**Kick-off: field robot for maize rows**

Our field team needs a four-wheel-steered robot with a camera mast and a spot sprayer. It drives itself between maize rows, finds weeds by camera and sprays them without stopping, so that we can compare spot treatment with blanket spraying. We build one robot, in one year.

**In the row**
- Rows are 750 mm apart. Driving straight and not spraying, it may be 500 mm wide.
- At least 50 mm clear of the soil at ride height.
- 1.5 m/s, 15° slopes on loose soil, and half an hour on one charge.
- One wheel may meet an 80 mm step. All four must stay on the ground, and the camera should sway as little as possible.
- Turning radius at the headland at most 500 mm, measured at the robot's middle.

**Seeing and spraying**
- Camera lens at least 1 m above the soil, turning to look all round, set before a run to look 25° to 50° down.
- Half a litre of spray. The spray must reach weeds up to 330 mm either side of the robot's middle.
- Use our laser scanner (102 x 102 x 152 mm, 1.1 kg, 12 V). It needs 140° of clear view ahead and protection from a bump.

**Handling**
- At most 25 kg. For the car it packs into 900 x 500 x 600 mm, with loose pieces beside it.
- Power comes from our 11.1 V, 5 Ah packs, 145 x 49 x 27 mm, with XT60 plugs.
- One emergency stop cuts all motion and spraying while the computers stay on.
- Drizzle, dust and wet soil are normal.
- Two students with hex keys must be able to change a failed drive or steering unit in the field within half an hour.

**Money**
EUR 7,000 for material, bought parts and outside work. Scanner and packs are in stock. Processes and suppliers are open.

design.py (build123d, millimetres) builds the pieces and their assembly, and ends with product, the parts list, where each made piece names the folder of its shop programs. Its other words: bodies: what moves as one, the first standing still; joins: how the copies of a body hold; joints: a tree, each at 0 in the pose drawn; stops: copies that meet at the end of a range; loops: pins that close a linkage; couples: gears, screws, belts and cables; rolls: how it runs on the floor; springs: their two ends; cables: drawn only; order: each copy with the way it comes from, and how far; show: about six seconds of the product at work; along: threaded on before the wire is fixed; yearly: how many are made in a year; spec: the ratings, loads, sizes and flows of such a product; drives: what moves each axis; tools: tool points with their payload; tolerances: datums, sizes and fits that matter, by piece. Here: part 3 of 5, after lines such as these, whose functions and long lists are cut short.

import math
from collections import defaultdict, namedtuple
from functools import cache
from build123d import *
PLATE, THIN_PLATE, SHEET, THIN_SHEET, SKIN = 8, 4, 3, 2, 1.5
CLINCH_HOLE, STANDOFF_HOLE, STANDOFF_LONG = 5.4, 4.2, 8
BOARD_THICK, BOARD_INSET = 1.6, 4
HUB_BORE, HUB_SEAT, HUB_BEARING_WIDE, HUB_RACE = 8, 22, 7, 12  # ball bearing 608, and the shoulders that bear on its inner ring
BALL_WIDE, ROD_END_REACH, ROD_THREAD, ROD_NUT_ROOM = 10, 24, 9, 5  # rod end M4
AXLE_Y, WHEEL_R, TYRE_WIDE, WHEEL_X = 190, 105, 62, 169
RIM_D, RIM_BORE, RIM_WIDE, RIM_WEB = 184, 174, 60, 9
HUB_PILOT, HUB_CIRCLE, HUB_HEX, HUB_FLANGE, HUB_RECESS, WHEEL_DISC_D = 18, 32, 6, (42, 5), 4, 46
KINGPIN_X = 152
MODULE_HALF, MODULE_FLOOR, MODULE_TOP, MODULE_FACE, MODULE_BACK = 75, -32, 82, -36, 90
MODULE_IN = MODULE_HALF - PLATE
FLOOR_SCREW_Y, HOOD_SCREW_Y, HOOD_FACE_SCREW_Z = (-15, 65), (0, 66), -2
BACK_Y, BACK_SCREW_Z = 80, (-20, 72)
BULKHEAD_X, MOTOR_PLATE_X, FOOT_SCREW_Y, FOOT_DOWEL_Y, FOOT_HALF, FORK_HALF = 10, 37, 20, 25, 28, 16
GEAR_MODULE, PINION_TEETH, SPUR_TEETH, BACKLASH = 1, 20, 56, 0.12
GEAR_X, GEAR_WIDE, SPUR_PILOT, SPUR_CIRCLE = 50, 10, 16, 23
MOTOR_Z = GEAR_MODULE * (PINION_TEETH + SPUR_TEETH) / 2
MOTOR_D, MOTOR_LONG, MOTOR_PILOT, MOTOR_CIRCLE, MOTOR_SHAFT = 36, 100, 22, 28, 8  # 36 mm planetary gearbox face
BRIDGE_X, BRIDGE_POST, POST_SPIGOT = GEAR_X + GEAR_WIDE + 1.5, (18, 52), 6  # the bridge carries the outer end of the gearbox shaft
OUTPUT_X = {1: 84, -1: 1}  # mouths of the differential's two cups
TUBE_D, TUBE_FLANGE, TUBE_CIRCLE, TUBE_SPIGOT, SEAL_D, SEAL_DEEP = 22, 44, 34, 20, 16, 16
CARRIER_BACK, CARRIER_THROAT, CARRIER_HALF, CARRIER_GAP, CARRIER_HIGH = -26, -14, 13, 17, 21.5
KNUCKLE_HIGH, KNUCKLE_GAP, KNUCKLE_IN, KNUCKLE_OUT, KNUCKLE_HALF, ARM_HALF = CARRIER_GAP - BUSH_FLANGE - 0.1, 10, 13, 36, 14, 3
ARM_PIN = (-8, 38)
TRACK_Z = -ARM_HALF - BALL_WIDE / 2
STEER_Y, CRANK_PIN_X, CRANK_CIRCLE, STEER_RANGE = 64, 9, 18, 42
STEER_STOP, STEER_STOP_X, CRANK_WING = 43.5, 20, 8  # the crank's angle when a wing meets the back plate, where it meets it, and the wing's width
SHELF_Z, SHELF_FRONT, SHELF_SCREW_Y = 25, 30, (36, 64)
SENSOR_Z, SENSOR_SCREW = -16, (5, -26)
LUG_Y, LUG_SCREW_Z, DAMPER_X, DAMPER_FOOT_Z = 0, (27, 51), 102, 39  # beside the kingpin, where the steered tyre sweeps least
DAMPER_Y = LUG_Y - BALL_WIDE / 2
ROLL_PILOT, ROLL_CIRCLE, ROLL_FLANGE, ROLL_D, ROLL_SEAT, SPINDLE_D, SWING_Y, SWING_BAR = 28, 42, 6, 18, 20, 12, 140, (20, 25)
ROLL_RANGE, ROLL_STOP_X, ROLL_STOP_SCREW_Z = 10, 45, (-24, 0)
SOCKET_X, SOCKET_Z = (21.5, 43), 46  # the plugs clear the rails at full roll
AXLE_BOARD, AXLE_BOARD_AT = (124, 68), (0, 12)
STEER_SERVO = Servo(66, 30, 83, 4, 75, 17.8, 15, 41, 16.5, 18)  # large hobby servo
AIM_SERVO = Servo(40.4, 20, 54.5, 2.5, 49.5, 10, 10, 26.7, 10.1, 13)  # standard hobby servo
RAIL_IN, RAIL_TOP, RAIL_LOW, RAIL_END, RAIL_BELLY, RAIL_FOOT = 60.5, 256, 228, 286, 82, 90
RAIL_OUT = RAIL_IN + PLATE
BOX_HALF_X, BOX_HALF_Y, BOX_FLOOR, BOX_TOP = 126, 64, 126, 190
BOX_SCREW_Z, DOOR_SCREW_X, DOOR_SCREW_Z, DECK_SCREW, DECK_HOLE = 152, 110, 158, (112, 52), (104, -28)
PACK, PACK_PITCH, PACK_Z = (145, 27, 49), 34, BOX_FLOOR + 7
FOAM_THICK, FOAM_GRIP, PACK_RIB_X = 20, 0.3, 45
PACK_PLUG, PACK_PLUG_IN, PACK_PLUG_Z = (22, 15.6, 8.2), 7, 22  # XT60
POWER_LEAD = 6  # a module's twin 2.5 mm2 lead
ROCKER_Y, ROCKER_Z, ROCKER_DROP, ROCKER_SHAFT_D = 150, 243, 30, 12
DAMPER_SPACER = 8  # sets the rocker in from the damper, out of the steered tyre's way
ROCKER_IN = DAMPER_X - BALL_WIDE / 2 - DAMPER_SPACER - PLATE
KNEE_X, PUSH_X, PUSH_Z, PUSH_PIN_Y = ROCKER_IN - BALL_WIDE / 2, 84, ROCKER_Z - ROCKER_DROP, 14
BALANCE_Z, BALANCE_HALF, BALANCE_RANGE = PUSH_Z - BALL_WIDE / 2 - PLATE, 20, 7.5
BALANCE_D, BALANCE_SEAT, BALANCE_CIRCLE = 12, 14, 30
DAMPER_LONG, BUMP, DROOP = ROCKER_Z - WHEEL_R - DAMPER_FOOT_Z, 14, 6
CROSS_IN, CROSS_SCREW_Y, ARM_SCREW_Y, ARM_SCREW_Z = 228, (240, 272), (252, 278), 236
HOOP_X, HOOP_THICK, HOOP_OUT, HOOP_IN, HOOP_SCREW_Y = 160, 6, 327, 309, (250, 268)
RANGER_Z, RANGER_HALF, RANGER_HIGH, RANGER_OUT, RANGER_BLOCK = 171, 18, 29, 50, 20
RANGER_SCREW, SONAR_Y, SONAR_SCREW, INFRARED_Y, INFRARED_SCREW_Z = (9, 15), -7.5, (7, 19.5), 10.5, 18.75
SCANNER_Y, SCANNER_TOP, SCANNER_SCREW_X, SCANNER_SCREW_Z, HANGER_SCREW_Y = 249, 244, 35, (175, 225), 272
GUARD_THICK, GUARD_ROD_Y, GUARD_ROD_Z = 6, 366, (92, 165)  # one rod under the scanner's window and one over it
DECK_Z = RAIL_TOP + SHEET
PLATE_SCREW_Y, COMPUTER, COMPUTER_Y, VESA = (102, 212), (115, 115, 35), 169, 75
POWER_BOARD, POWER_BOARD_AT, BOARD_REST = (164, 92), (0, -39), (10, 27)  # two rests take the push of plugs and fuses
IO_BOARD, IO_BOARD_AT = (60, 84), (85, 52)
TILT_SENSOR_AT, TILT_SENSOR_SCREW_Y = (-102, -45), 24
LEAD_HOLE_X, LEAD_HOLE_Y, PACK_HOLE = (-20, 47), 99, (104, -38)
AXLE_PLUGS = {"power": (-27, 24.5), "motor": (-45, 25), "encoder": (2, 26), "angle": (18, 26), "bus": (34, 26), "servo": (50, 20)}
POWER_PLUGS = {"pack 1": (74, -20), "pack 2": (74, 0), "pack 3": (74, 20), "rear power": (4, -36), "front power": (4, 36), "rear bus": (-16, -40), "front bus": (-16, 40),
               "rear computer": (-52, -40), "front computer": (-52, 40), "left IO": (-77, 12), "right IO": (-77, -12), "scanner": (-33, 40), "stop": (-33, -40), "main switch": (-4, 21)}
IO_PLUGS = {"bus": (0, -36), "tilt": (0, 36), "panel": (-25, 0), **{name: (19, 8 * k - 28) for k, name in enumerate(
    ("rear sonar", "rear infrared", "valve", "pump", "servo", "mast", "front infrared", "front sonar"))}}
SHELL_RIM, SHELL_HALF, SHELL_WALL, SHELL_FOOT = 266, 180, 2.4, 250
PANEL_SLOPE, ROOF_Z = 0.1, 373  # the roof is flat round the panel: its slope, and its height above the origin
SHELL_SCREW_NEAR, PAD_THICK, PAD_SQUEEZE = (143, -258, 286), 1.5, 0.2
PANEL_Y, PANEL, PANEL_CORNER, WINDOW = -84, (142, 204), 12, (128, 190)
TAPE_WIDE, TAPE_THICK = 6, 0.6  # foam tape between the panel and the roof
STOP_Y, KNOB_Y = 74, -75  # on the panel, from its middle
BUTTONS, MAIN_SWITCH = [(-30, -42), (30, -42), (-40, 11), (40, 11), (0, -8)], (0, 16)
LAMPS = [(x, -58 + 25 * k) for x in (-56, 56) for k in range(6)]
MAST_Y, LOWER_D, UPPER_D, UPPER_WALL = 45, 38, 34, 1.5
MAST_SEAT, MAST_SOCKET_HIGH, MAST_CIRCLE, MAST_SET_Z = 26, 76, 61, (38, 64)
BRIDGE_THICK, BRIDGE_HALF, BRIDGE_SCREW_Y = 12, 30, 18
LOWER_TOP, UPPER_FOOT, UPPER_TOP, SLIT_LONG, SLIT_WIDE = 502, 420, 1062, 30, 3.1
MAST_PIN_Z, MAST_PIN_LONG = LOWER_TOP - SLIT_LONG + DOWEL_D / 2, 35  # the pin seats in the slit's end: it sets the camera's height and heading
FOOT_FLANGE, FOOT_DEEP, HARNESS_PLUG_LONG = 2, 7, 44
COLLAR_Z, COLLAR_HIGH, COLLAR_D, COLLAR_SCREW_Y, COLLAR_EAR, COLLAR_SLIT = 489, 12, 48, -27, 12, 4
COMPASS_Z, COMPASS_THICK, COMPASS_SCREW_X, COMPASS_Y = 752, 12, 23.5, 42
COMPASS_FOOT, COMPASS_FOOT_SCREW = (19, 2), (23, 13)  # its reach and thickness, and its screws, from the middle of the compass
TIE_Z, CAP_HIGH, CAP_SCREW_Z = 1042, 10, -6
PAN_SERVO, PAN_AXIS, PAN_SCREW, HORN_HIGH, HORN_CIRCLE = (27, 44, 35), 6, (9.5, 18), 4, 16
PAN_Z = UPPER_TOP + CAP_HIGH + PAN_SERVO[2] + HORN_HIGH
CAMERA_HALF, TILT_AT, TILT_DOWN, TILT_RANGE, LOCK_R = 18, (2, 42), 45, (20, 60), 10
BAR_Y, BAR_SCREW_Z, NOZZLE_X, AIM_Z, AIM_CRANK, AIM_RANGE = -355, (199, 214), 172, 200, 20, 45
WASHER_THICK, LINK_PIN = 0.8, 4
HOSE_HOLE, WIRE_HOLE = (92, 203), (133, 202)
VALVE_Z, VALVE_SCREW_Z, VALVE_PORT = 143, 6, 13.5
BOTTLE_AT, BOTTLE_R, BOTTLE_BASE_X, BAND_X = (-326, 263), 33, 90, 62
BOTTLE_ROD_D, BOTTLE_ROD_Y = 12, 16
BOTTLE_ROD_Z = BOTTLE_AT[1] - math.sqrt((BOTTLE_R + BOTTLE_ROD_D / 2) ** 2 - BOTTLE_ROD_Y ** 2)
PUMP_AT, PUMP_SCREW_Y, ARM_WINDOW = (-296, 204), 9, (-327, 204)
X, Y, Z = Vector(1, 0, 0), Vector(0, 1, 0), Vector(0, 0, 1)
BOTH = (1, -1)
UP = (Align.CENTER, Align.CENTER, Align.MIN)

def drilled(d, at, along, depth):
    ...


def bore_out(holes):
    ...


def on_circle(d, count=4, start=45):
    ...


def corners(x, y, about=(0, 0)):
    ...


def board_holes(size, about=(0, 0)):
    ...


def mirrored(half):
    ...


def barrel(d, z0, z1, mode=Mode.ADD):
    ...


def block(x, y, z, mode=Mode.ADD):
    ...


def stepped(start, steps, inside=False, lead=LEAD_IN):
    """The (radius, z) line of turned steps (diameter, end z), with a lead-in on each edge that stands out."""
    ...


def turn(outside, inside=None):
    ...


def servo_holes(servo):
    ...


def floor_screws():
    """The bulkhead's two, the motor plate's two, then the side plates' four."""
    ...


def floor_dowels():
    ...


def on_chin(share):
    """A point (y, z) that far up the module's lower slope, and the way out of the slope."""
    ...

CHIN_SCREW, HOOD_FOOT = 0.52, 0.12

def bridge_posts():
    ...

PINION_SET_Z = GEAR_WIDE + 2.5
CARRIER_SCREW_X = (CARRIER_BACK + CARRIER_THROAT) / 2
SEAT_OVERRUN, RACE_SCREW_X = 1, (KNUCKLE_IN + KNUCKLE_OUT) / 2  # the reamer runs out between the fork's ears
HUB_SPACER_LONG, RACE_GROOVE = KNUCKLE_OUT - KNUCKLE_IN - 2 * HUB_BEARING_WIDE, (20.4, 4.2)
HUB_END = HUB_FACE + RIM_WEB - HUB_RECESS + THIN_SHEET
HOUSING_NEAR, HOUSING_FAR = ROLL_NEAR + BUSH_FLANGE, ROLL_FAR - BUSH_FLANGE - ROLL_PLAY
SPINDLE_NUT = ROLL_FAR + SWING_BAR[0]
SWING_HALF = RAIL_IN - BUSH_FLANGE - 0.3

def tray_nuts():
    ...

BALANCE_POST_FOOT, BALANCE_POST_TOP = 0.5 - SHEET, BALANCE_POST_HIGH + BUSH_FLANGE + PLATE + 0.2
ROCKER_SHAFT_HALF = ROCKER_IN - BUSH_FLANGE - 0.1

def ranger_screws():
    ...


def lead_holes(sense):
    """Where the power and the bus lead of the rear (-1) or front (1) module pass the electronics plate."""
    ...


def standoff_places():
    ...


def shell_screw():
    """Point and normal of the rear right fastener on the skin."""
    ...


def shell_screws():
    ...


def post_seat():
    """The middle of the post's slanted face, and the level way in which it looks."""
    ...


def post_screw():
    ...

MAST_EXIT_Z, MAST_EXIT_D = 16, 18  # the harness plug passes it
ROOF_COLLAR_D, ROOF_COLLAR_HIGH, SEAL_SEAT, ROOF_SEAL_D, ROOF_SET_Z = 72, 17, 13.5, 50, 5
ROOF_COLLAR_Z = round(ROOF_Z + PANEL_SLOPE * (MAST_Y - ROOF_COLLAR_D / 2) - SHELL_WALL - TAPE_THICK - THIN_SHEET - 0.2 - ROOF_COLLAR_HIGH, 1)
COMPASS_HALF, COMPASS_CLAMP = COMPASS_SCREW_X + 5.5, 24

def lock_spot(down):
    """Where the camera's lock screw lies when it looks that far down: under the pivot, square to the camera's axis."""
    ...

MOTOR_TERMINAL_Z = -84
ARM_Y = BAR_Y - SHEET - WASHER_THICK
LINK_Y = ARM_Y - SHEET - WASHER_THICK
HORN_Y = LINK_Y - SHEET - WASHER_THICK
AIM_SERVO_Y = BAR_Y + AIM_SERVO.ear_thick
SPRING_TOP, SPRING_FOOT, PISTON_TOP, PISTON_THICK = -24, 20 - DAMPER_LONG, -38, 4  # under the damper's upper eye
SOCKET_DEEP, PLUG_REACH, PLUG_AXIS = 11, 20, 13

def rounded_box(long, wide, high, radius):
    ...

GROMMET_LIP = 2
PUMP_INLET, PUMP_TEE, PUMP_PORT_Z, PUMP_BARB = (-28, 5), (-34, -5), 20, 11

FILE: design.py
@cache
def make_pump():
    """Its head's end face lies on z = 0; the inlet's elbow and the outlet's tee stand off along -x."""
    with BuildPart() as pump:
        rounded_box(28, 28, 26, 4)
        barrel(25, 26, 58)
        for (x, y), beyond in ((PUMP_INLET, 3), (PUMP_TEE, PUMP_BARB)):
            with Locations(Plane((0, y, PUMP_PORT_Z), z_dir=-X).location):
                Cylinder(2.3, -x, align=UP)
            with Locations((x, y, PUMP_PORT_Z - PUMP_BARB)):
                Cylinder(2.6, PUMP_BARB + beyond, align=UP)
        bore_out([drilled(3, (s * PUMP_SCREW_Y, 0, 0), Z, 8) for s in BOTH])
    return pump.part


VALVE_HALF, VALVE_DEEP, VALVE_BARB, BARB_D = 11, 21, 27, 6.8


@cache
def make_valve_body():
    """Its back lies on y = 0."""
    with BuildPart() as body:
        block((-8, 8), (-VALVE_DEEP, 0), (-VALVE_HALF, VALVE_HALF))
        chamfer(body.edges().filter_by(Axis.Y), 2)
        with Locations((0, -VALVE_PORT, 0)):
            Cylinder(3.05, 2 * VALVE_BARB - 8)
        for s in BOTH:
            with Locations(Plane((0, -VALVE_PORT, s * (VALVE_BARB - 4)), z_dir=Z * s).location):
                Cone(BARB_D / 2, 2.8, 4, align=UP)
        with BuildSketch(Plane.XY.offset(-19)):
            with Locations((0, -VALVE_PORT)):
                RegularPolygon(5, 6, major_radius=False)
        extrude(amount=38)
        bore_out([drilled(3, (0, -VALVE_PORT, VALVE_BARB), -Z, 2 * VALVE_BARB), *(drilled(3, (0, 0, s * VALVE_SCREW_Z), -Y, 7) for s in BOTH)])
    return body.part


@cache
def make_valve_coil():
    with BuildPart() as coil:
        turn(stepped(0, [(17, 24), (8, 26)], lead=0.8))
    return coil.part


NOZZLE_LONG = 38


@cache
def make_nozzle():
    """Its sleeve ends on z = 0."""
    with BuildPart() as nozzle:
        turn([(6.5, -NOZZLE_LONG), (8, 3 - NOZZLE_LONG), (9, -17), (9, -15), (5, -12), (4.5, 0), (3.05, 0), (3.05, 3), (BARB_D / 2, 3), (2.8, 7)], [(0.5, -NOZZLE_LONG), (0.5, 3 - NOZZLE_LONG), (1.5, 5 - NOZZLE_LONG), (1.5, 7)])
    return nozzle.part


# ================================================================ putting it together
PLACES, BODIES = defaultdict(list), defaultdict(list, frame=[])
JOINS, JOINTS, LOOPS, COUPLES, STOPS, SPRINGS, DRIVES, WHEELS, CABLES = ([] for _ in range(9))
HERE = Location()
CLEAR_OF = 420  # a move that takes a piece clear of all that stands
BEND = 3.3  # a cable's bend radius, in diameters


def pose(at=(0, 0, 0), z=Z, x=None):
    return Plane(Vector(at), x_dir=x, z_dir=z).location


def listed(vector):
    return [round(v, 4) + 0 for v in vector]

class Bench:
    """One sub-assembly: where it lies in the robot, and the steps that build it."""

    def __init__(self, name, frame=HERE):
        self.name, self.frame, self.steps = name, frame, []

    def point(self, at):
        return listed((self.frame * Pos(Vector(at))).position)

    def way(self, way):
        return listed(Vector(self.point(way)) - Vector(self.point((0, 0, 0))))

    def copy(self, piece, body, place=HERE):
        PLACES[piece].append(self.frame * place)
        BODIES[body].append(f"{piece}-{len(PLACES[piece])}")
        return BODIES[body][-1]

    def step(self, names, way):
        """way: where it comes from; or a list of moves; or how it is formed in place."""
        how = {} if not self.steps or way is None else {"in_place": way} if isinstance(way, str) else {"path": [self.way(move) for move in way]} if isinstance(way, list) else {"from": self.way(way), "travel": CLEAR_OF}
        self.steps.append({"put": list(names), **how})
        return names

    def put(self, piece, body, place=HERE, way=None, **join):
        name = self.step([self.copy(piece, body, place)], way)[0]
        JOINS.extend([name, other, kind] for kind, other in join.items())
        return name

    def unit(self, way, place, *parts):
        return self.step([self.copy(piece, body, place) for piece, body in parts], way)

    def fasten(self, piece, body, points, head, way=None, **join):
        """Screws in metal that have no lock nut are set with medium thread locker, the shoulder screws of all pivots among them."""
        names = self.step([self.copy(piece, body, pose(at, head)) for at in points], way or head)
        JOINS.extend([name, other, kind] for name in names for kind, other in join.items())
        return names

    def fit(self, group, way):
        first = not self.steps
        self.steps.append({"group": group.name, "steps": group.steps})
        self.step(["@" + group.name], None if first else way)

    def aside(self, name, place=HERE):
        return Bench(f"{self.name} {name}".strip(), self.frame * place)

    def joint(self, moves, on, at, axis, kind="hinge", **more):
        JOINTS.append({"name": moves, "type": kind, "on": on, "moves": moves, "at": self.point(at), "axis": self.way(axis), **more})

    def loop(self, a, b, at, axis, **more):
        LOOPS.append({"between": [a, b], "at": self.point(at), "axis": self.way(axis), **more})

    def bearing(self, size, housing, outer_body, inner_body, at, way):
        outer, _ = self.unit(way, pose(at, way), (f"{size} outer ring", outer_body), (f"{size} inner ring", inner_body))
        JOINS.append([outer, housing, "press"])

    def link(self, piece, body, ends, boot=None):
        """A rod with two rod ends; ends: (centre, bolt's axis, body that holds the ball); boot: the body and place of a boot that is slid on first."""
        link, (a, b) = self.aside(body), (Vector(end[0]) for end in ends)
        link.put(piece, body, pose((a + b) / 2, b - a))
        link.fasten("Nut M4", body, [a + (b - a).normalized() * ROD_END_REACH], b - a, (a - b).normalized())
        if boot:
            link.boot = link.put("Track rod boot", *boot, (b - a).normalized())
        for (at, bolt, holder), out in zip(ends, ((a - b).normalized(), (b - a).normalized())):
            link.step([link.copy("Rod end", body, pose(at, out, bolt.cross(out))), link.copy("Rod end ball", holder, pose(at, bolt))], out)
        return link

    def lead(self, d, finish, body, *points):
        """A cable through corners, bent at BEND diameters; a body's name among them carries those that follow."""
        line = []
        for p in points:
            if isinstance(p, str):
                body = p
            else:
                line.append((body, Vector(self.point(p))))
        ways = [(b[1] - a[1]).normalized() for a, b in zip(line, line[1:])]
        through = [(*line[0], ways[0])]
        for (body, p), a, b in zip(line[1:], ways, ways[1:]):
            half = math.radians(a.get_angle(b)) / 2
            r = BEND * d
            through += [(body, p - a * r * math.tan(half), a), (body, p + b * r * math.tan(half), b)] if half > 0.1 else [(body, p, (a + b).normalized())]
        CABLES.append({"d": d, "finish": finish, "through": [[body, listed(p), listed(way)] for body, p, way in (*through, (*line[-1], ways[-1]))]})


def across(side, x):
    """On the axle, x out from the middle: z points outward and x toward the robot's middle."""
    return pose((side * x, 0, 0), X * side, Y)


def hand(bench, side):
    return "right" if bench.way(X * side)[0] > 0 else "left"


def build_corner(module, end, side, plate):
    """Track rod, knuckle, universal shaft and hub of one wheel."""
    case, name, out = f"{end} roll", f"{end} {hand(module, side)}", X * side
    knuckle_body, shaft_body, cross_body, wheel, rod = (f"{name} {part}" for part in ("kingpin", "shaft", "cross", "wheel", "track rod"))
    kingpin, inner, outer = out * KINGPIN_X, Vector(side * CRANK_PIN_X, ARM_PIN[1], TRACK_Z), Vector(side * (KINGPIN_X + ARM_PIN[0]), ARM_PIN[1], TRACK_Z)
    link = module.link("Track rod", rod, [(inner, Z, f"{end} steering"), (outer, Z, knuckle_body)], (case, pose((side * MODULE_HALF, ARM_PIN[1], TRACK_Z), out)))
    module.fit(link, out)
    JOINS.append([link.boot, plate, "snap"])
    corner, on_axle = module.aside(name + " knuckle"), across(side, KINGPIN_X)
    knuckle = corner.put("Knuckle", knuckle_body, pose(kingpin, Z * side, out))
    corner.bearing("Hub bearing", knuckle, knuckle_body, wheel, out * (KINGPIN_X + KNUCKLE_IN + HUB_BEARING_WIDE), out)
    for piece, body in (("Race spacer", knuckle_body), ("Hub spacer", wheel)):
        corner.put(piece, body, across(side, KINGPIN_X + KNUCKLE_IN + HUB_BEARING_WIDE), out)
    corner.bearing("Hub bearing", knuckle, knuckle_body, wheel, out * (KINGPIN_X + KNUCKLE_OUT), out)
    corner.fasten("Set screw M4x6", knuckle_body, [out * (KINGPIN_X + RACE_SCREW_X) + Z * side * (RACE_GROOVE[0] / 2 + 6)], Z * side)
    corner.unit(-out, on_axle, ("Short drive shaft" if side > 0 else "Long drive shaft", shaft_body), ("Joint cross", cross_body), ("Stub axle", wheel))
    corner.put("Hub", wheel, on_axle, out)
    corner.fasten("Washer M5", wheel, [out * (KINGPIN_X + HUB_END)], out)
    corner.fasten("Lock nut M5", wheel, [out * (KINGPIN_X + HUB_END + 1)], out)
    module.fit(corner, out)
    for s in BOTH:
        module.fasten("Kingpin", knuckle_body, [kingpin + Z * s * KNUCKLE_HIGH], Z * s)
    for screw, at, body in (("Cap screw M4x14", inner, f"{end} steering"), ("Cap screw M4x16", outer, knuckle_body)):
        module.fasten(screw, body, [at - Z * BALL_WIDE / 2], -Z)
    roll_axis = X * module.way(X)[0]
    module.joint(knuckle_body, case, kingpin, Z)
    module.joint(rod, f"{end} steering", inner, Z)
    module.loop(rod, knuckle_body, outer, Z)
    module.joint(wheel, knuckle_body, kingpin, roll_axis)
    module.joint(shaft_body, case, kingpin, roll_axis)
    module.joint(cross_body, shaft_body, kingpin, Y)
    module.loop(wheel, cross_body, kingpin + Z * 5.5, X, type="slot", along=[0, 0, 1])


def build_side(module, end, side):
    """A side plate with its damper lug, axle tube and carrier."""
    case, out = f"{end} roll", X * side
    bench = module.aside(hand(module, side) + " side")
    plate = bench.put("Side plate", case, Pos(MODULE_IN if side > 0 else -MODULE_HALF, 0, 0))
    if side > 0:
        bench.bearing("Bearing 12", plate, case, f"{end} drive", out * MODULE_IN, -out)
    bench.put("Damper lug", case, pose((side * MODULE_HALF, LUG_Y + PLATE / 2, 0), Z, out), out)
    bench.fasten("Cap screw M4x16", case, [(side * (MODULE_HALF + PLATE), LUG_Y + PLATE / 2, z) for z in LUG_SCREW_Z], out)
    axle = bench.aside("axle")
    tube = axle.put("Axle tube", case, across(side, MODULE_HALF))
    axle.put("Shaft seal", case, across(side, MODULE_HALF + SEAL_DEEP - 5), -out, press=tube)
    bench.fit(axle, out)
    bench.fasten("Cap screw M4x12", case, [(side * (MODULE_HALF + THIN_PLATE), y, z) for y, z in on_circle(TUBE_CIRCLE)], out)
    fork = bench.aside("carrier")
    carrier = fork.put("Carrier", case, pose(out * KINGPIN_X, Z, out))
    for s in BOTH:
        fork.fasten("Kingpin bush", case, [out * KINGPIN_X + Z * s * CARRIER_GAP], -Z * s, [-Z * s * 10, out * 40], press=carrier)
    bench.fit(fork, out)
    for s in BOTH:
        bench.fasten("Cap screw M4x16", case, [out * (KINGPIN_X + CARRIER_SCREW_X) + Z * s * CARRIER_HIGH], Z * s)
    module.fit(bench, out)
    return plate


def build_back(module, end):
    """The back plate with the angle sensor, the roll pivot, its stops and the swing bar."""
    case, swing, face = f"{end} roll", f"{end} swing", BACK_Y + PLATE
    back, pivot, on_axis = module.aside("back"), module.aside("pivot"), pose(Y * face, Y, X)
    plate = back.put("Back plate", case)
    housing = pivot.put("Roll housing", case, on_axis)
    for at, way in ((HOUSING_NEAR, -Y), (HOUSING_FAR, Y)):
        pivot.fasten("Roll bush", case, [Y * (face + at)], way, press=housing)
    pivot.put("Roll sleeve", swing, on_axis, Y)
    pivot.put("Roll spindle", swing, on_axis, -Y)
    back.fit(pivot, Y)
    back.fasten("Cap screw M5x14", case, [(x, face + ROLL_FLANGE, z) for x, z in on_circle(ROLL_CIRCLE)], Y)
    for s in BOTH:
        back.put("Roll stop", case, Pos(s * ROLL_STOP_X, 0, 0), Y)
        back.fasten("Cap screw M4x16", case, [(s * ROLL_STOP_X, BACK_Y, z) for z in ROLL_STOP_SCREW_Z], -Y)
    back.put("Swing bar", swing, Pos(0, SWING_Y, 0), Y)
    back.fasten("Washer M10", swing, [Y * (face + SPINDLE_NUT)], Y)
    back.fasten("Lock nut M10", swing, [Y * (face + SPINDLE_NUT + 2)], Y)
    back.put("Sensor bracket", case, HERE, -Y)
    back.fasten("Button screw M3x8", case, [(s * SENSOR_SCREW[0], BACK_Y - SKIN, SENSOR_SCREW[1]) for s in BOTH], -Y)
    _, feeler = back.unit(-Z, Pos(0, STEER_Y, SENSOR_Z), ("Angle sensor", case), ("Angle sensor shaft", f"{end} steering"))
    back.fasten("Panel nut M7", case, [(0, STEER_Y, SENSOR_Z + SKIN)], Z)
    module.fit(back, Y)
    return plate, feeler


MOTOR_RATED, MOTOR_PEAK, MOTOR_RPM, SPUR_YIELD = 2, 3, 480, 0.95  # N m at 15 A and at the board's 22 A limit; rpm on 11.1 V
AXLE_BOARD_POSE = pose((*AXLE_BOARD_AT, MODULE_TOP + SKIN - STANDOFF_LONG), -Z, -X)


def build_motor(module, end):
    """The motor with its plate, pinion and outboard bearing: it goes in and comes out from above, as one."""
    case, motor, unit, bridge = f"{end} roll", f"{end} motor", module.aside("motor"), module.aside("pinion bridge")
    unit.put("Motor plate", case, Pos(MOTOR_PLATE_X, 0, 0))
    motor_parts = unit.unit(-X, pose((MOTOR_PLATE_X, 0, MOTOR_Z), X, Y), ("Gear motor", case), ("Gear motor shaft", motor))
    unit.fasten("Cap screw M3x14", case, [(MOTOR_PLATE_X + PLATE, y, MOTOR_Z + z) for y, z in on_circle(MOTOR_CIRCLE)], X)
    pinion = unit.put("Pinion", motor, pose((GEAR_X + GEAR_WIDE, 0, MOTOR_Z), -X, Y), X)
    unit.fasten("Set screw M3x4", motor, [(GEAR_X + GEAR_WIDE - PINION_SET_Z, 0, MOTOR_Z + 8)], Z)
    plate = bridge.put("Pinion bridge", case, Pos(BRIDGE_X, 0, 0))
    bridge.bearing("Pinion bearing", plate, case, motor, (BRIDGE_X, 0, MOTOR_Z), -X)
    bridge.fasten("Bridge post", case, [(0, y, z) for y, z in bridge_posts()], X, -X, press=plate)
    unit.fit(bridge, X)
    for piece, x in (("Large washer M3", MOTOR_PLATE_X), ("Button screw M3x10", MOTOR_PLATE_X - WASHER_THICK)):
        unit.fasten(piece, case, [(x, y, z) for y, z in bridge_posts()], -X)
    module.fit(unit, Z)
    return motor_parts, pinion


def build_module(end, frame):
    module, case, drive, motor, steering = Bench(end + " module", frame), *(f"{end} {part}" for part in ("roll", "drive", "motor", "steering"))
    floor, under = module.put("Module floor", case), lambda spots: [(x, y, MODULE_FLOOR - SHEET) for x, y in spots]
    module.fasten("Dowel", case, under(floor_dowels()[:4]), Z, -Z, press=floor)
    bulkhead = module.put("Bulkhead", case, Pos(BULKHEAD_X, 0, 0), Z)
    module.fasten("Button screw M4x10", case, under(floor_screws()[:2]), -Z)
    module.bearing("Bearing 12", bulkhead, case, drive, X * (BULKHEAD_X + PLATE), X)
    gearing, meshed = module.aside("differential"), Rot(0, 0, 180 / SPUR_TEETH)
    differential = gearing.copy("Differential", drive, across(1, 0) * meshed)
    cups = [gearing.copy("Differential output", f"{end} {hand(module, s)} shaft", across(s, s * OUTPUT_X[s])) for s in BOTH]
    gearing.step([differential, *cups], None)
    spur = gearing.put("Spur gear", drive, across(1, GEAR_X) * meshed, X)
    gearing.fasten("Cap screw M3x16", drive, [(GEAR_X + GEAR_WIDE, y, z) for y, z in on_circle(SPUR_CIRCLE, 4, 45 + 180 / SPUR_TEETH)], X)
    module.fit(gearing, X)
    sides = {side: build_side(module, end, side) for side in BOTH}
    module.fasten("Dowel", case, under(floor_dowels()[4:]), Z, -Z, press=floor)
    module.fasten("Button screw M4x10", case, under(floor_screws()[4:]), -Z)
    back_plate, feeler = build_back(module, end)
    servo = module.aside("servo")
    servo.put("Servo shelf", case)
    servo_parts = servo.unit(-Z, pose((0, STEER_Y, SHELF_Z), -Z, X), ("Steering servo", case), ("Steering servo disc", steering))
    servo.fasten("Cap screw M4x12", case, [(x, STEER_Y + y, SHELF_Z - STEER_SERVO.ear_thick) for x, y in servo_holes(STEER_SERVO)], -Z)
    crank = servo.put("Steering crank", steering, Pos(0, STEER_Y, -ARM_HALF), -Z, glue=feeler)  # silicone takes up the play on the sensor's D shaft
    servo.fasten("Button screw M3x8", steering, [(x, STEER_Y + y, -ARM_HALF) for x, y in on_circle(CRANK_CIRCLE)], -Z)
    module.fit(servo, Z)
    for side in BOTH:
        spots = [*((BACK_Y + PLATE / 2, z) for z in BACK_SCREW_Z), *((y, SHELF_Z + PLATE / 2) for y in SHELF_SCREW_Y)]
        module.fasten("Button screw M4x16", case, [(side * MODULE_HALF, y, z) for y, z in spots], X * side)
        build_corner(module, end, side, sides[side])
    motor_parts, pinion = build_motor(module, end)
    module.fasten("Button screw M4x10", case, under(floor_screws()[2:4]), -Z)
    module.fasten("Floor plug", case, under((s * CRANK_PIN_X, ARM_PIN[1]) for s in BOTH), -Z, snap=floor)
    for x, kind in zip(SOCKET_X, ("Module", "Bus")):
        for part in ("socket", "plug"):
            module.put(f"{kind} {part}", case, pose((x, BACK_Y + PLATE, SOCKET_Z), Y, -X), Y)
    module.put("Hood seal", case, HERE, -Y, glue=floor)
    # The gears are greased and the board is lacquered; the hood lies on the side and back plates with a film of non-setting sealant.
    lid, posts = module.aside("hood"), board_holes(AXLE_BOARD, AXLE_BOARD_AT)
    hood = lid.put("Hood", case)
    lid.fasten("Standoff", case, [(x, y, MODULE_TOP + SKIN) for x, y in posts], -Z, Z, press=hood)
    lid.put("Axle board", case, AXLE_BOARD_POSE, -Z)
    lid.fasten("Button screw M3x6", case, [(x, y, AXLE_BOARD_POSE.position.Z - BOARD_THICK) for x, y in posts], -Z)
    module.fit(lid, -Y)
    edge = MODULE_IN + PLATE / 2
    module.fasten("Button screw M3x8", case, [(s * edge, y, MODULE_TOP + SKIN) for s in BOTH for y in HOOD_SCREW_Y], Z)
    module.fasten("Button screw M3x8", case, [(s * edge, MODULE_FACE - SKIN, HOOD_FACE_SCREW_Z) for s in BOTH], -Y)
    chin, out = on_chin(CHIN_SCREW)
    module.fasten("Button screw M3x8", case, [chin + out * SKIN + X * s * edge for s in BOTH], out)

    roll_axis, ratio = X * module.way(X)[0], SPUR_TEETH / PINION_TEETH
    module.joint(f"{end} swing", "frame", Y * SWING_Y, X)
    module.joint(case, f"{end} swing", Y * SWING_Y, Y)
    module.joint(drive, case, (GEAR_X, 0, 0), roll_axis)
    module.joint(motor, case, (GEAR_X, 0, MOTOR_Z), roll_axis)
    module.joint(steering, case, (0, STEER_Y, 0), Z, range=[-STEER_RANGE, STEER_RANGE])
    STOPS.extend({"joint": steering, "at": s * STEER_STOP, "between": [crank, back_plate]} for s in BOTH)
    COUPLES.append({"follows": motor, "drive": drive, "ratio": -ratio, "between": [pinion, spur]})
    COUPLES.append({"follows": drive, "drive": f"{end} {hand(module, 1)} shaft", "ratio": 1, "between": [differential, cups[0]], "unit": True})
    DRIVES.append({"joint": drive, "by": motor_parts, "rated": round(MOTOR_RATED * ratio * SPUR_YIELD, 1), "peak": round(MOTOR_PEAK * ratio * SPUR_YIELD, 1),
                   "speed": round(MOTOR_RPM * 6 / ratio)})
    DRIVES.append({"joint": steering, "by": servo_parts, "rated": 1.4, "peak": 4, "speed": 300})
    return module


def build_suspension(robot, end, frame, turned):
    """Rockers, push rods and dampers of one end, and its module. turned: the rear end's frame, or the front's."""
    half = Bench(end, turned)
    half.steps = robot.steps
    half.fasten("Set screw M4x6", "frame", [(s * (RAIL_IN + PLATE / 2), -ROCKER_Y, ROCKER_Z + ROCKER_SHAFT_D / 2 + 6) for s in BOTH], Z)
    for side in BOTH:
        name, out = f"{end} {hand(half, side)}", X * side
        rocker_body, rod, bench = name + " rocker", name + " push rod", half.aside(hand(half, side) + " rocker")
        pivot, knee, pin = Vector(side * ROCKER_IN, -ROCKER_Y, ROCKER_Z), Vector(side * KNEE_X, -ROCKER_Y, PUSH_Z), Vector(side * PUSH_X, -PUSH_PIN_Y, PUSH_Z)
        rocker = bench.put("Rocker", rocker_body, Pos(pivot - X * PLATE * (side < 0)))
        bench.fasten("Pivot bush", rocker_body, [pivot], -out, press=rocker)
        bench.fit(bench.link("Push rod", rod, [(knee, out, rocker_body), (pin, Z, "balance")]), -out)
        bench.fasten("Cap screw M4x16", rocker_body, [knee - out * BALL_WIDE / 2], -out)
        half.fit(bench, out)
        half.fasten("Pivot screw", "frame", [(side * ROCKER_SHAFT_HALF, -ROCKER_Y, ROCKER_Z)], out)
        half.fasten("Cap screw M4x16", "balance", [pin + Z * BALL_WIDE / 2], Z)
        half.joint(rocker_body, "frame", pivot, X)
        half.joint(rod, rocker_body, knee, (pin - knee).normalized(), "ball")
        half.loop(rod, "balance", pin, Z, type="ball")
    half.fit(build_module(end, frame), -Z)
    for side in BOTH:
        name, out = f"{end} {hand(half, side)}", X * side
        half.fasten("Pivot screw", f"{end} swing", [(side * SWING_HALF, SWING_Y - AXLE_Y, WHEEL_R)], out)
        top, damper, plunger = Vector(side * DAMPER_X, DAMPER_Y - AXLE_Y, ROCKER_Z), name + " damper", name + " plunger"
        foot = top - Z * DAMPER_LONG
        parts = [half.copy("Damper", damper, pose(top, Z, Y)), half.copy("Damper plunger", plunger, pose(foot, -Z, X)), half.copy("Damper spring", damper, Pos(top + Z * SPRING_FOOT)),
                 half.copy("Damper ball", name + " rocker", pose(top, X)), half.copy("Damper ball", f"{end} roll", pose(foot, Y))]
        half.fasten("Damper spacer", name + " rocker", [top - out * (BALL_WIDE / 2 + DAMPER_SPACER)], out)
        half.step(parts, out)
        half.fasten("Cap screw M4x25", name + " rocker", [top + out * BALL_WIDE / 2], out)
        half.fasten("Cap screw M4x16", f"{end} roll", [foot - Y * BALL_WIDE / 2], -Y)
        half.joint(damper, name + " rocker", top, Z, "ball")
        half.joint(plunger, damper, foot, Z, "slide", range=[-DROOP, BUMP])
        half.loop(plunger, f"{end} roll", foot, Y, type="ball")
        STOPS.extend({"joint": plunger, "at": at, "between": parts[:2]} for at in (-DROOP, BUMP))
        SPRINGS.append({"copy": parts[2], "from": [damper, half.point(top + Z * SPRING_TOP)], "to": [plunger, half.point(top + Z * SPRING_FOOT)]})


def build_chassis(robot):
    tray = robot.put("Battery tray", "frame")
    ribs = [robot.put("Pack rib", "frame", Pos(s * PACK_RIB_X - FOAM_THICK / 2, 0, 0), X * s, glue=tray) for s in BOTH]
    for x, t, z in tray_nuts():
        robot.fasten("Clinch nut", "frame", [(x, t * (BOX_HALF_Y - THIN_SHEET), z)], -Y * t, [-Y * t * 40, Z * 100], press=tray)
    for x, y in corners(*DECK_SCREW):
        robot.fasten("Clinch nut", "frame", [(x, y, BOX_TOP - THIN_SHEET)], -Z, [-Z * 12, X * math.copysign(40, x)], press=tray)
    for k in (-1, 0, 1):
        place = Pos(0, k * PACK_PITCH, PACK_Z)
        pack = robot.put("Battery", "frame", place, X)
        JOINS.extend([pack, rib, "press"] for rib in ribs)
        robot.put("Pack plug", "frame", place * Pos(PACK[0] / 2 - PACK_PLUG_IN, 0, PACK_PLUG_Z), X, press=pack)  # its split pins grip the pack's socket
    deck, lever = robot.aside("deck"), robot.aside("balance plate")
    deck.put("Deck", "frame")
    deck.fasten("Grommet 26", "frame", [(*DECK_HOLE, BOX_TOP + SHEET)], Z)
    deck.put("Balance post", "frame", Pos(0, 0, BOX_TOP + SHEET), Z)
    deck.fasten("Button screw M4x8", "frame", [(x, y, BOX_TOP) for x, y in on_circle(BALANCE_CIRCLE)], -Z)
    plate = lever.put("Balance plate", "balance", Pos(0, 0, BALANCE_Z))
    lever.fasten("Balance bush", "balance", [Z * BALANCE_Z], -Z, press=plate)
    deck.fit(lever, Z)
    for piece, rise in (("Large washer M6", 0), ("Cap screw M6x12", 1.6)):
        deck.fasten(piece, "frame", [Z * (BOX_TOP + SHEET + BALANCE_POST_TOP + rise)], Z)
    robot.fit(deck, Z)
    for side in BOTH:
        bench = robot.aside(hand(robot, side) + " rail")
        rail = bench.put("Rail", "frame", Pos(RAIL_IN if side > 0 else -RAIL_OUT, 0, 0))
        bench.fasten("Pivot bush", "frame", [(side * RAIL_IN, s * (AXLE_Y - SWING_Y), WHEEL_R) for s in BOTH], -X * side, press=rail)
        robot.fit(bench, X * side)
        if side > 0:
            robot.step([robot.copy("Rocker shaft", "frame", pose((0, s * ROCKER_Y, ROCKER_Z), X)) for s in BOTH], -X)
        STOPS.append({"joint": "balance", "at": side * BALANCE_RANGE, "between": [plate, rail]})
    for t in BOTH:
        robot.fasten("Cap screw M4x22", "frame", [(s * (RAIL_IN + PLATE / 2), t * RAIL_BELLY, BOX_SCREW_Z) for s in BOTH], Y * t)
    robot.fasten("Button screw M4x8", "frame", [(x, y, BOX_TOP + SHEET) for x, y in corners(*DECK_SCREW)], Z)
    robot.put("Mast bridge", "frame", Pos(0, MAST_Y, RAIL_TOP - BRIDGE_THICK), Z)
    for side in BOTH:
        robot.fasten("Button screw M4x16", "frame", [(side * RAIL_OUT, MAST_Y + t * BRIDGE_SCREW_Y, RAIL_TOP - BRIDGE_THICK / 2) for t in BOTH], X * side)
        door = robot.aside(hand(robot, side) + " door", pose((0, 0, 0), Z, X * side))
        sheet = door.put("Battery door", "frame")
        door.put("Door pad", "frame", HERE, -X, glue=sheet)
        robot.fit(door, X * side)
    for t in BOTH:
        robot.fasten("Thumb screw", "frame", [(s * DOOR_SCREW_X, t * (BOX_HALF_Y + THIN_SHEET), DOOR_SCREW_Z) for s in BOTH], Y * t)
    robot.joint("balance", "frame", Z * BALANCE_Z, Z, range=[-BALANCE_RANGE, BALANCE_RANGE])


def build_sprayer(robot):
    sprayer, face = robot.aside("sprayer"), BAR_Y - SHEET
    left = sprayer.aside("pump arm")
    left.put("Spray arm", "frame", Pos(-RAIL_OUT - PLATE, 0, 0))
    left.fasten("Grommet 22", "frame", [(-RAIL_OUT - PLATE, *ARM_WINDOW)], -X)
    left.put("Pump", "frame", pose((-RAIL_OUT, *PUMP_AT), X, Y), X)
    left.fasten("Cap screw M3x14", "frame", [(-RAIL_OUT - PLATE, PUMP_AT[0] + s * PUMP_SCREW_Y, PUMP_AT[1]) for s in BOTH], -X)
    sprayer.put("Spray bar", "frame")
    sprayer.fasten("Grommet 10", "frame", [(s * WIRE_HOLE[0], face, WIRE_HOLE[1]) for s in BOTH], -Y)
    servo = sprayer.unit(Y, pose((0, AIM_SERVO_Y, AIM_Z), -Y, -X), ("Aim servo", "frame"))
    sprayer.fasten("Button screw M4x12", "frame", [(-x, face, AIM_Z + z) for x, z in servo_holes(AIM_SERVO)], -Y)
    sprayer.step([sprayer.copy("Lock nut M4", "frame", pose((-x, AIM_SERVO_Y, AIM_Z + z), Y, Z)) for x, z in servo_holes(AIM_SERVO)], Y)
    sprayer.fit(left, Y)
    sprayer.put("Spray arm", "frame", Pos(RAIL_OUT, 0, 0), Y)
    sprayer.fasten("Grommet 22", "frame", [(RAIL_OUT + PLATE, *ARM_WINDOW)], X)
    sprayer.fasten("Cap screw M4x12", "frame", [(s * (RAIL_OUT + PLATE / 2), face, z) for s in BOTH for z in BAR_SCREW_Z], -Y)
    rods = [sprayer.put("Bottle rod", "frame", pose((0, BOTTLE_AT[0] + s * BOTTLE_ROD_Y, BOTTLE_ROD_Z), X), Z) for s in BOTH]
    for side in BOTH:
        sprayer.fasten("Button screw M4x16", "frame", [(side * (RAIL_OUT + PLATE), BOTTLE_AT[0] + s * BOTTLE_ROD_Y, BOTTLE_ROD_Z) for s in BOTH], X * side)
        body, x = hand(robot, side) + " nozzle", side * NOZZLE_X
        arm, port = sprayer.aside(body), Vector(x, HOSE_Y, VALVE_Z)
        arm.put("Nozzle arm", body, Pos(x, ARM_Y, AIM_Z))
        valve, _ = arm.step([arm.copy("Valve", body, Pos(x, ARM_Y - SHEET, VALVE_Z)), arm.copy("Valve coil", body, pose((x, ARM_Y - SHEET - VALVE_DEEP, VALVE_Z), -Y))], -Y)
        arm.fasten("Button screw M3x8", body, [(x, ARM_Y, VALVE_Z + s * VALVE_SCREW_Z) for s in BOTH], Y)
        sleeve = arm.put("Nozzle sleeve", body, pose(port - Z * (VALVE_BARB - 7), -Z), -Z, press=valve)
        arm.put("Nozzle", body, Pos(port - Z * (VALVE_BARB - 7 + SLEEVE_LONG[0])), -Z, press=sleeve)
        sprayer.fasten("Nylon washer", "frame", [(x, face, AIM_Z)], -Y)
        sprayer.fit(arm, -Y)
        sprayer.fasten("Link screw", "frame", [(x, face, AIM_Z)], -Y)
        sprayer.fasten("Nylon washer", body, [(x, ARM_Y - SHEET, AIM_Z - AIM_CRANK)], -Y, [-Y * 3, X * side * 40])
        sprayer.joint(body, "frame", (x, face, AIM_Z), Y)
        sprayer.loop("link", body, (x, LINK_Y, AIM_Z - AIM_CRANK), Y)
    sprayer.put("Nozzle link", "link", Pos(0, LINK_Y, AIM_Z - AIM_CRANK), -Y)
    sprayer.fasten("Nylon washer", "link", [(0, LINK_Y - SHEET, AIM_Z - AIM_CRANK)], -Y)
    horn = sprayer.put("Aim horn", "aim", pose((0, AIM_SERVO_Y, AIM_Z), -Y, -X), -Y)
    sprayer.fasten("Link screw", "link", [(0, LINK_Y - SHEET, AIM_Z - AIM_CRANK)], -Y)
    for k, side in enumerate(BOTH, 1):
        body = hand(robot, side) + " nozzle"
        sprayer.fasten("Link screw", body, [(side * NOZZLE_X, ARM_Y - SHEET, AIM_Z - AIM_CRANK)], -Y)
        sprayer.put("Hose sleeve", body, Pos(side * NOZZLE_X, HOSE_Y, HOSE_Z - SLEEVE_LONG[1]), Z, press=f"Valve-{k}")
    robot.fit(sprayer, -Y)
    for side in BOTH:
        robot.fasten("Cap screw M4x16", "frame", [(side * (RAIL_OUT + PLATE), -y, ARM_SCREW_Z) for y in ARM_SCREW_Y], X * side)
    robot.joint("aim", "frame", (0, HORN_Y, AIM_Z), Y, range=[-AIM_RANGE, AIM_RANGE])
    robot.joint("link", "aim", (0, LINK_Y, AIM_Z - AIM_CRANK), Y)
    DRIVES.append({"joint": "aim", "by": [servo[0], horn], "rated": 0.35, "peak": 1, "speed": 370})
    return rods


SLEEVE_LONG, HOSE_IN = (23, 40), 12
HOSE_Y, HOSE_Z, JET_Z = ARM_Y - SHEET - VALVE_PORT, VALVE_Z + VALVE_BARB - 7 + SLEEVE_LONG[1], VALVE_Z - VALVE_BARB + 7 - SLEEVE_LONG[0] - NOZZLE_LONG


def build_bottle(robot, rods):
    bottle, _ = robot.unit(Z, pose((BOTTLE_BASE_X, *BOTTLE_AT), -X), ("Bottle", "frame"), ("Bottle cap", "frame"))
    for piece, x in (("Red band", BAND_X), ("Tan band", -BAND_X)):
        band = robot.put(piece, "frame", Pos(x, 0, 0), "tied", tie=bottle)  # endless: threaded on the rods beforehand, and stretched over the bottle
        JOINS.extend([band, rod, "tie"] for rod in rods)


def build_end(robot, end, turned):
    """A cross plate with its shell posts, hoops and rangers; the front one carries the scanner."""
    bench, top = Bench(end + " cross plate", turned), RAIL_TOP + THIN_PLATE
    bench.put("Cross plate", "frame")
    for side in BOTH:
        out, flip = X * side, lambda v: Vector(side * v.X, v.Y, v.Z)
        (seat, way), normal = (flip(v) for v in post_seat()), flip(shell_screw()[1])
        holder = bench.aside(hand(bench, side) + " post")
        post = holder.put("Shell post", "frame", pose((seat.X, seat.Y, top), Z, way))
        holder.fasten("Insert", "frame", [seat], normal, press=post)
        holder.fasten("Rubber washer", "frame", [seat], normal, glue=post)
        bench.fit(holder, Z)
        bench.fasten("Tapping screw 2.9x13", "frame", [(side * post_screw()[0], post_screw()[1], RAIL_TOP)], -Z)
        hoop = bench.aside(hand(bench, side) + " hoop")
        hoop.put("Hoop", "frame", Pos(HOOP_X if side > 0 else -HOOP_X - HOOP_THICK, 0, 0))
        guard = Bench(hoop.name, hoop.frame * pose((side * (HOOP_X + HOOP_THICK), -HOOP_OUT, RANGER_Z), Z * side, out))
        guard.steps, face = hoop.steps, THIN_SHEET + RANGER_BLOCK
        guard.put("Ranger guard", "frame", HERE, X)
        guard.put("Ranger block", "frame", HERE, X)
        guard.fasten("Tapping screw 2.9x16", "frame", [(-HOOP_THICK, RANGER_SCREW[0], s * RANGER_SCREW[1]) for s in BOTH], -X)
        guard.put("Ultrasonic ranger", "frame", Pos(face, SONAR_Y, 0), X)
        guard.put("Infrared ranger", "frame", Pos(face, INFRARED_Y, 0), X)
        guard.fasten("Tapping screw 2.2x6.5", "frame", [(face + BOARD_THICK, y, z) for y, z in ranger_screws()], X)
        bench.fit(hoop, -Z)
        bench.fasten("Button screw M3x10", "frame", [(side * (HOOP_X + HOOP_THICK / 2), -y, top) for y in HOOP_SCREW_Y], Z)
    if end == "front":
        hanger = robot.aside("scanner")
        bracket = hanger.put("Scanner bracket", "frame")
        hanger.fasten("Clinch nut", "frame", [(s * SCANNER_SCREW_X, HANGER_SCREW_Y, RAIL_TOP - SHEET) for s in BOTH], -Z, press=bracket)
        hanger.put("Laser scanner", "frame", Pos(0, SCANNER_Y, SCANNER_TOP), Y)
        hanger.fasten("Cap screw M5x10", "frame", [(s * SCANNER_SCREW_X, SCANNER_Y - SHEET, z) for s in BOTH for z in SCANNER_SCREW_Z], -Y)
        bench.fit(hanger, -Z)
        bench.fasten("Button screw M4x10", "frame", [(s * SCANNER_SCREW_X, -HANGER_SCREW_Y, top) for s in BOTH], Z)
    robot.fit(bench, Z)
    robot.fasten("Button screw M4x12", "frame", [bench.point((s * (RAIL_IN + PLATE / 2), -y, top)) for s in BOTH for y in CROSS_SCREW_Y], Z)


def build_guard(robot):
    """Two cheeks on the rails' front ends and two rods between them take a collision in place of the scanner."""
    guard = robot.aside("scanner guard")
    guard.put("Scanner guard", "frame", Pos(RAIL_OUT, 0, 0))
    guard.fasten("Guard rod", "frame", [(0, GUARD_ROD_Y, z) for z in GUARD_ROD_Z], X, -X)
    guard.put("Scanner guard", "frame", Pos(-RAIL_OUT - GUARD_THICK, 0, 0), -X)
    for side in BOTH:
        guard.fasten("Cap screw M4x14", "frame", [(side * (RAIL_OUT + GUARD_THICK), GUARD_ROD_Y, z) for z in GUARD_ROD_Z], X * side)
    robot.fit(guard, Y)
    for side in BOTH:
        robot.fasten("Cap screw M4x14", "frame", [(side * (RAIL_OUT + GUARD_THICK), y, ARM_SCREW_Z) for y in ARM_SCREW_Y], X * side)


BOARD_Z = RAIL_TOP + STANDOFF_LONG

def build_electronics(robot):
    bench = robot.aside("electronics")
    plate = bench.put("Electronics plate", "frame")
    bench.fasten("Standoff", "frame", [(x, y, RAIL_TOP) for x, y in standoff_places()], Z, -Z, press=plate)
    bench.fasten("Grommet 20", "frame", [(x, y, DECK_Z) for s in BOTH for x, y in lead_holes(s)], Z)
    bench.fasten("Grommet 26", "frame", [(*PACK_HOLE, DECK_Z)], Z)
    bench.fasten("Board rest", "frame", [(POWER_BOARD_AT[0] + BOARD_REST[0], POWER_BOARD_AT[1] + s * BOARD_REST[1], DECK_Z) for s in BOTH], Z, glue=plate)
    bench.put("Power board", "frame", Pos(*POWER_BOARD_AT, BOARD_Z), Z)
    for s in BOTH:
        bench.put("IO board", "frame", Pos(s * IO_BOARD_AT[0], IO_BOARD_AT[1], BOARD_Z), Z)
        bench.put("Computer", "frame", Pos(0, s * COMPUTER_Y, DECK_Z), Z)
    bench.fasten("Button screw M3x6", "frame", [(x, y, BOARD_Z + BOARD_THICK) for x, y in standoff_places()], Z)
    bench.put("Tilt sensor", "frame", Pos(*TILT_SENSOR_AT, DECK_Z), Z)
    feet = [*(p for s in BOTH for p in corners(VESA / 2, VESA / 2, (0, s * COMPUTER_Y))), *((TILT_SENSOR_AT[0], TILT_SENSOR_AT[1] + s * TILT_SENSOR_SCREW_Y) for s in BOTH)]
    bench.fasten("Button screw M3x8", "frame", [(x, y, RAIL_TOP) for x, y in feet], -Z)
    robot.fit(bench, Z)
    robot.fasten("Button screw M4x10", "frame", [(x, y, DECK_Z) for at in PLATE_SCREW_Y for x, y in corners(RAIL_IN + PLATE / 2, at)], Z)
    for s in BOTH:
        for piece, (x, y) in zip(("Power lead tie", "Bus lead tie"), lead_holes(s)):
            robot.put(piece, "frame", pose((x, y, DECK_Z + GROMMET_LIP), Z, X * s), "tied")
    foot = robot.aside("mast socket", Pos(0, MAST_Y, DECK_Z))
    socket = foot.put("Mast socket", "frame")
    foot.fasten("Cable bush", "frame", [(0, 16, MAST_EXIT_Z)], Y, press=socket)
    robot.fit(foot, Z)
    robot.fasten("Cap screw M4x20", "frame", [(x, MAST_Y + y, DECK_Z + 6) for x, y in on_circle(MAST_CIRCLE)], Z)


PANEL_POSE = Pos(0, PANEL_Y, ROOF_Z + PANEL_SLOPE * PANEL_Y) * Rot(math.degrees(math.atan(PANEL_SLOPE)), 0, 0) * Pos(0, 0, -SHELL_WALL - TAPE_THICK)


def build_body(robot):
    """The lower mast, the shell with its panel, then the upper mast and the camera head.
    The mast's harness is laid and plugged in before the shell goes on; its plug waits at the lower tube's mouth."""
    lower = robot.put("Lower mast", "frame", Pos(0, MAST_Y, 0), Z)
    robot.fasten("Set screw M5x6", "frame", [(0, MAST_Y - LOWER_D / 2 - 6, DECK_Z + z) for z in MAST_SET_Z], -Y)
    robot.put("Roof collar", "frame", Pos(0, MAST_Y, ROOF_COLLAR_Z), Z)
    robot.fasten("Set screw M5x6", "frame", [(0, MAST_Y - LOWER_D / 2 - 6, ROOF_COLLAR_Z + ROOF_SET_Z)], -Y)
    robot.put("Roof seal", "frame", HERE, Z)
    cover, panel = robot.aside("shell"), robot.aside("panel", PANEL_POSE)
    shell = cover.put("Shell", "frame")
    plate = panel.put("Panel", "frame")
    panel.fasten("Lamp", "frame", [(x, y, 0) for x, y in LAMPS], Z, glue=plate)
    panel.fasten("Push button", "frame", [(x, y, 0) for x, y in BUTTONS], Z)
    panel.fasten("Main switch", "frame", [(*MAIN_SWITCH, 0)], Z)
    panel.fasten("Panel nut M12", "frame", [(x, y, -THIN_SHEET) for x, y in (*BUTTONS, MAIN_SWITCH)], -Z)
    stop = panel.unit(Z, Pos(0, STOP_Y, 0), ("Stop button", "frame"), ("Stop button head", "stop"))
    panel.fasten("Panel nut M16", "frame", [(0, STOP_Y, -THIN_SHEET)], -Z)
    _, spindle = panel.unit(-Z, Pos(0, KNOB_Y, -THIN_SHEET), ("Menu encoder", "frame"), ("Menu encoder shaft", "knob"))
    panel.fasten("Panel nut M7", "frame", [(0, KNOB_Y, 0)], Z)
    panel.put("Knob", "knob", Pos(0, KNOB_Y, 1), Z, press=spindle)
    JOINS.append([panel.put("Panel tape", "frame", HERE, Z, glue=plate), shell, "glue"])
    panel.joint("stop", "frame", (0, STOP_Y, 0), -Z, "slide", range=[0, 4], holds_by=stop)
    panel.joint("knob", "frame", (0, KNOB_Y, 0), Z)
    STOPS.append({"joint": "stop", "at": 4, "between": stop})
    cover.fit(panel, -Z)
    robot.fit(cover, Z)
    for p, n in shell_screws():
        robot.fasten("Rubber washer", "frame", [p - n * PAD_SQUEEZE], n)
        robot.fasten("Button screw M3x10", "frame", [p + n * (PAD_THICK - PAD_SQUEEZE)], n)
    robot.put("Mast collar", "frame", Pos(0, MAST_Y, COLLAR_Z), Z, clamp=lower)

    mast = robot.aside("mast", Pos(0, MAST_Y, 0))
    upper = mast.put("Upper mast", "frame", clamp=lower)
    mast.fasten("Mast pin", "frame", [(0, LOWER_D / 2 - 0.5 - MAST_PIN_LONG, MAST_PIN_Z)], Y, press=upper)
    mast.put("Mast foot", "frame", Pos(0, 0, UPPER_FOOT), -Z, glue=upper)
    for piece in ("Harness socket", "Harness plug"):
        mast.put(piece, "frame", pose(Z * (UPPER_FOOT - FOOT_FLANGE), -Z), -Z)
    shelf = mast.aside("compass", Pos(0, 0, COMPASS_Z))
    shelf.put("Compass shelf", "frame", clamp=upper)
    shelf.put("Compass", "frame", Pos(0, COMPASS_Y, COMPASS_THICK), Z)
    shelf.fasten("Button screw M3x8", "frame", [(x, COMPASS_Y + y, COMPASS_THICK + COMPASS_FOOT[1]) for x, y in mirrored([COMPASS_FOOT_SCREW])], Z)
    mast.fit(shelf, Y)
    mast.put("Compass clamp", "frame", Pos(0, 0, COMPASS_Z), -Y, clamp=upper)
    mast.fasten("Cap screw M4x35", "frame", [(s * COMPASS_SCREW_X, -COMPASS_CLAMP, COMPASS_Z + COMPASS_THICK / 2) for s in BOTH], -Y)
    head, on_horn = mast.aside("head"), Vector(0, PAN_AXIS, PAN_Z)
    head.put("Mast cap", "frame", Pos(0, 0, UPPER_TOP))
    servo = head.step([head.copy("Pan servo", "frame", Pos(0, 0, UPPER_TOP + CAP_HIGH)), head.copy("Pan horn", "pan", Pos(on_horn))], Z)
    head.fasten("Cap screw M2.5x8", "frame", [(x, y, UPPER_TOP + CAP_HIGH - 3) for x, y in corners(*PAN_SCREW)], -Z)
    bracket = head.put("Camera bracket", "pan", Pos(on_horn), Z)
    head.fasten("Cap screw M2.5x5", "pan", [on_horn + Vector(x, y, SKIN) for x, y in on_circle(HORN_CIRCLE)], Z)
    head.put("Camera", "tilt", CAMERA_POSE, Z)
    for s, spot in ((-1, TILT_AT), (1, TILT_AT), (1, lock_spot(TILT_DOWN))):
        head.fasten("Wave washer", "tilt", [on_horn + Vector(s * (CAMERA_HALF + SKIN), *spot)], X * s)
        lock, = head.fasten("Button screw M3x8", "tilt", [on_horn + Vector(s * (CAMERA_HALF + SKIN + 0.5), *spot)], X * s)
    mast.fit(head, Z)
    for s in BOTH:
        mast.fasten("Button screw M3x6", "frame", [(s * UPPER_D / 2, 0, UPPER_TOP + CAP_SCREW_Z)], X * s)
    mast.put("Cable tie", "frame", Pos(0, 0, TIE_Z), "tied", tie=upper)  # closed by its ratchet, as are the leads' ties
    robot.fit(mast, Z)
    robot.fasten("Cap screw M4x20", "frame", [(COLLAR_EAR, MAST_Y + COLLAR_SCREW_Y, COLLAR_Z + COLLAR_HIGH / 2)], X)
    swing = [down - TILT_DOWN for down in TILT_RANGE]
    mast.joint("pan", "frame", on_horn, Z, range=[-180, 180])
    mast.joint("tilt", "pan", on_horn + Vector(0, *TILT_AT), -X, range=swing, holds_by=[lock, bracket])
    STOPS.extend({"joint": "tilt", "at": at, "between": [lock, bracket]} for at in swing)
    DRIVES.append({"joint": "pan", "by": servo, "rated": 0.5, "peak": 1.5, "speed": 300})


CAMERA_POSE = Pos(0, PAN_AXIS + TILT_AT[0], PAN_Z + TILT_AT[1]) * Rot(-TILT_DOWN, 0, 0)


def build_wheels(robot):
    for end, y in (("rear", -AXLE_Y), ("front", AXLE_Y)):
        for side in BOTH:
            body, centre = f"{end} {hand(robot, side)} wheel", Vector(side * WHEEL_X, y, WHEEL_R)
            wheel = robot.aside(body)
            rim = wheel.put("Rim", body, pose(centre, X * side, Y))
            WHEELS.append([body, wheel.put("Tyre", body, pose(centre, X, Y), X * side, glue=rim)])
            robot.fit(wheel, X * side)
            robot.put("Wheel disc", body, pose(centre + X * side * RIM_WIDE / 2, X * side, Y), X * side)
            robot.fasten("Button screw M4x12", body, [centre + Vector(side * (RIM_WIDE / 2 + THIN_SHEET), u, v) for u, v in on_circle(HUB_CIRCLE)], X * side)


ENDS = {"rear": HERE, "front": Rot(0, 0, 180)}
MODULE_POSE = {end: turned * Pos(0, -AXLE_Y, WHEEL_R) for end, turned in ENDS.items()}
ROBOT = Bench("")
build_chassis(ROBOT)
for END, TURNED in ENDS.items():
    build_suspension(ROBOT, END, MODULE_POSE[END], TURNED)
BOTTLE_RODS = build_sprayer(ROBOT)
build_guard(ROBOT)
for END, TURNED in ENDS.items():
    build_end(ROBOT, END, TURNED)
build_electronics(ROBOT)
build_wheels(ROBOT)
build_body(ROBOT)
build_bottle(ROBOT, BOTTLE_RODS)
VALVE_TIE = (98, -392, 170)
ROBOT.put("Valve lead tie", "frame", Pos(VALVE_TIE), "tied")


# ================================================================ cables and hoses
BLACK, RED, ORANGE, PINK, GREY, BLUE, HOSE = "black rubber", "#b5303a rubber", "#e8944a rubber", "#d9799b rubber", "#c9cbc8 rubber", "#4f7fb5 rubber", "#e9eeee rubber"
LANE_Z, HEADER_HIGH, XT_HIGH, XT_LYING = 302, 7, 11, (9, 4.2)
BOARD_TOP = BOARD_Z + BOARD_THICK


def header(board_at, plug):
    return Vector(board_at[0] + plug[0], board_at[1] + plug[1], BOARD_TOP + HEADER_HIGH)


def power_header(name):
    return header(POWER_BOARD_AT, POWER_PLUGS[name])


def power_plug(name):
    return power_header(name) + Z * (XT_HIGH - HEADER_HIGH)


def io_header(side, name):
    return header((side * IO_BOARD_AT[0], IO_BOARD_AT[1]), IO_PLUGS[name])


def at_height(point, z):
    return Vector(point.X, point.Y, z)


def drop(point, z=LANE_Z):
    """From a lane overhead down into a connector."""
    return at_height(point, z), point


def twin(robot, d, finishes, apart, body, *points):
    """Two cores side by side."""
    for s, finish in zip(BOTH, finishes):
        robot.lead(d, finish, body, *(p if isinstance(p, str) else Vector(p) + Vector(apart) * s / 2 for p in points))


def wire_module(end):
    """Each of the axle board's six leads has a loop of 150 or more, so the hood can be turned over beside the module and unplugged there."""
    module, case = Bench(end, MODULE_POSE[end]), f"{end} roll"
    plug = {name: (AXLE_BOARD_POSE * Pos(u, v, BOARD_THICK + HEADER_HIGH)).position for name, (u, v) in AXLE_PLUGS.items()}
    power, motor = (plug[name] + Y * XT_LYING[0] + Z * (HEADER_HIGH - XT_LYING[1]) for name in ("power", "motor"))
    sockets, motor_x, lead_z = [Vector(x, BACK_Y + PLATE - SOCKET_DEEP, SOCKET_Z) for x in SOCKET_X], MOTOR_PLATE_X + MOTOR_TERMINAL_Z, MOTOR_Z + 2
    twin(module, 3, (RED, BLACK), (3, 0, 1.5), case, power, power + Y * 25, power + Vector(0, 25, -22), (power.X, 32, SOCKET_Z), (56, 32, SOCKET_Z), (56, 60, SOCKET_Z), sockets[0] - Y * 17, sockets[0])
    twin(module, 3, (RED, BLACK), (3.5, 0, 2), case, motor, motor + Y * 25, motor + Vector(0, 25, -26), (motor.X, 34, lead_z), (motor_x, 34, lead_z), (motor_x, MOTOR_D / 2, lead_z))
    module.lead(3, GREY, case, *drop(plug["bus"], 52)[::-1], (60, plug["bus"].Y, 52), (60, 58, SOCKET_Z + 4), sockets[1] - Y * 14, sockets[1])
    module.lead(2.5, GREY, case, *drop(plug["encoder"], 56)[::-1], (40, 44, 56), (40, 44, lead_z - 2), (-57, 44, lead_z - 2), (-57, 15, lead_z))
    module.lead(2.5, ORANGE, case, *drop(plug["servo"], 54)[::-1], (30, 21, 54), (30, 39, 54), (0, 39, 54), (0, STEER_Y - STEER_SERVO.wide / 2, 54))
    module.lead(2, GREY, case, *drop(plug["angle"], 48)[::-1], (24, plug["angle"].Y, 48), (24, 23, 44), (-14, 23, 44), (-14, 23, -27), (-28, 50, -27), (-28, STEER_Y, SENSOR_Z - 2.3), (-14, STEER_Y, SENSOR_Z - 2.3))
    e, lane = 1 if end == "front" else -1, LANE_Z + 12
    feed, bus_plug = (Vector(module.point((x, BACK_Y + PLATE + PLUG_AXIS, SOCKET_Z + PLUG_REACH))) for x in SOCKET_X)
    power_hole, bus_hole = (Vector(*hole, RAIL_TOP) for hole in lead_holes(e))
    over = [at_height(power_hole, lane), (44, 58, lane), (36, 18, lane)] if e > 0 else [at_height(power_hole, 274), power_hole + Vector(-9, -7, lane - RAIL_TOP)]
    ROBOT.lead(POWER_LEAD, RED, case, feed, feed + Z * 20, (-e * 14, e * 56, 214), "frame", power_hole - Z * 22, *over, *drop(power_plug(f"{end} power"), lane))
    ROBOT.lead(3, GREY, case, bus_plug, bus_plug + Z * 20, (-e * 36, e * 52, 214), "frame", bus_hole - Z * 16, at_height(bus_hole, LANE_Z - 8), *([(-40, 30, LANE_Z - 8)] if e > 0 else []),
               *drop(power_header(f"{end} bus"), LANE_Z - 8))
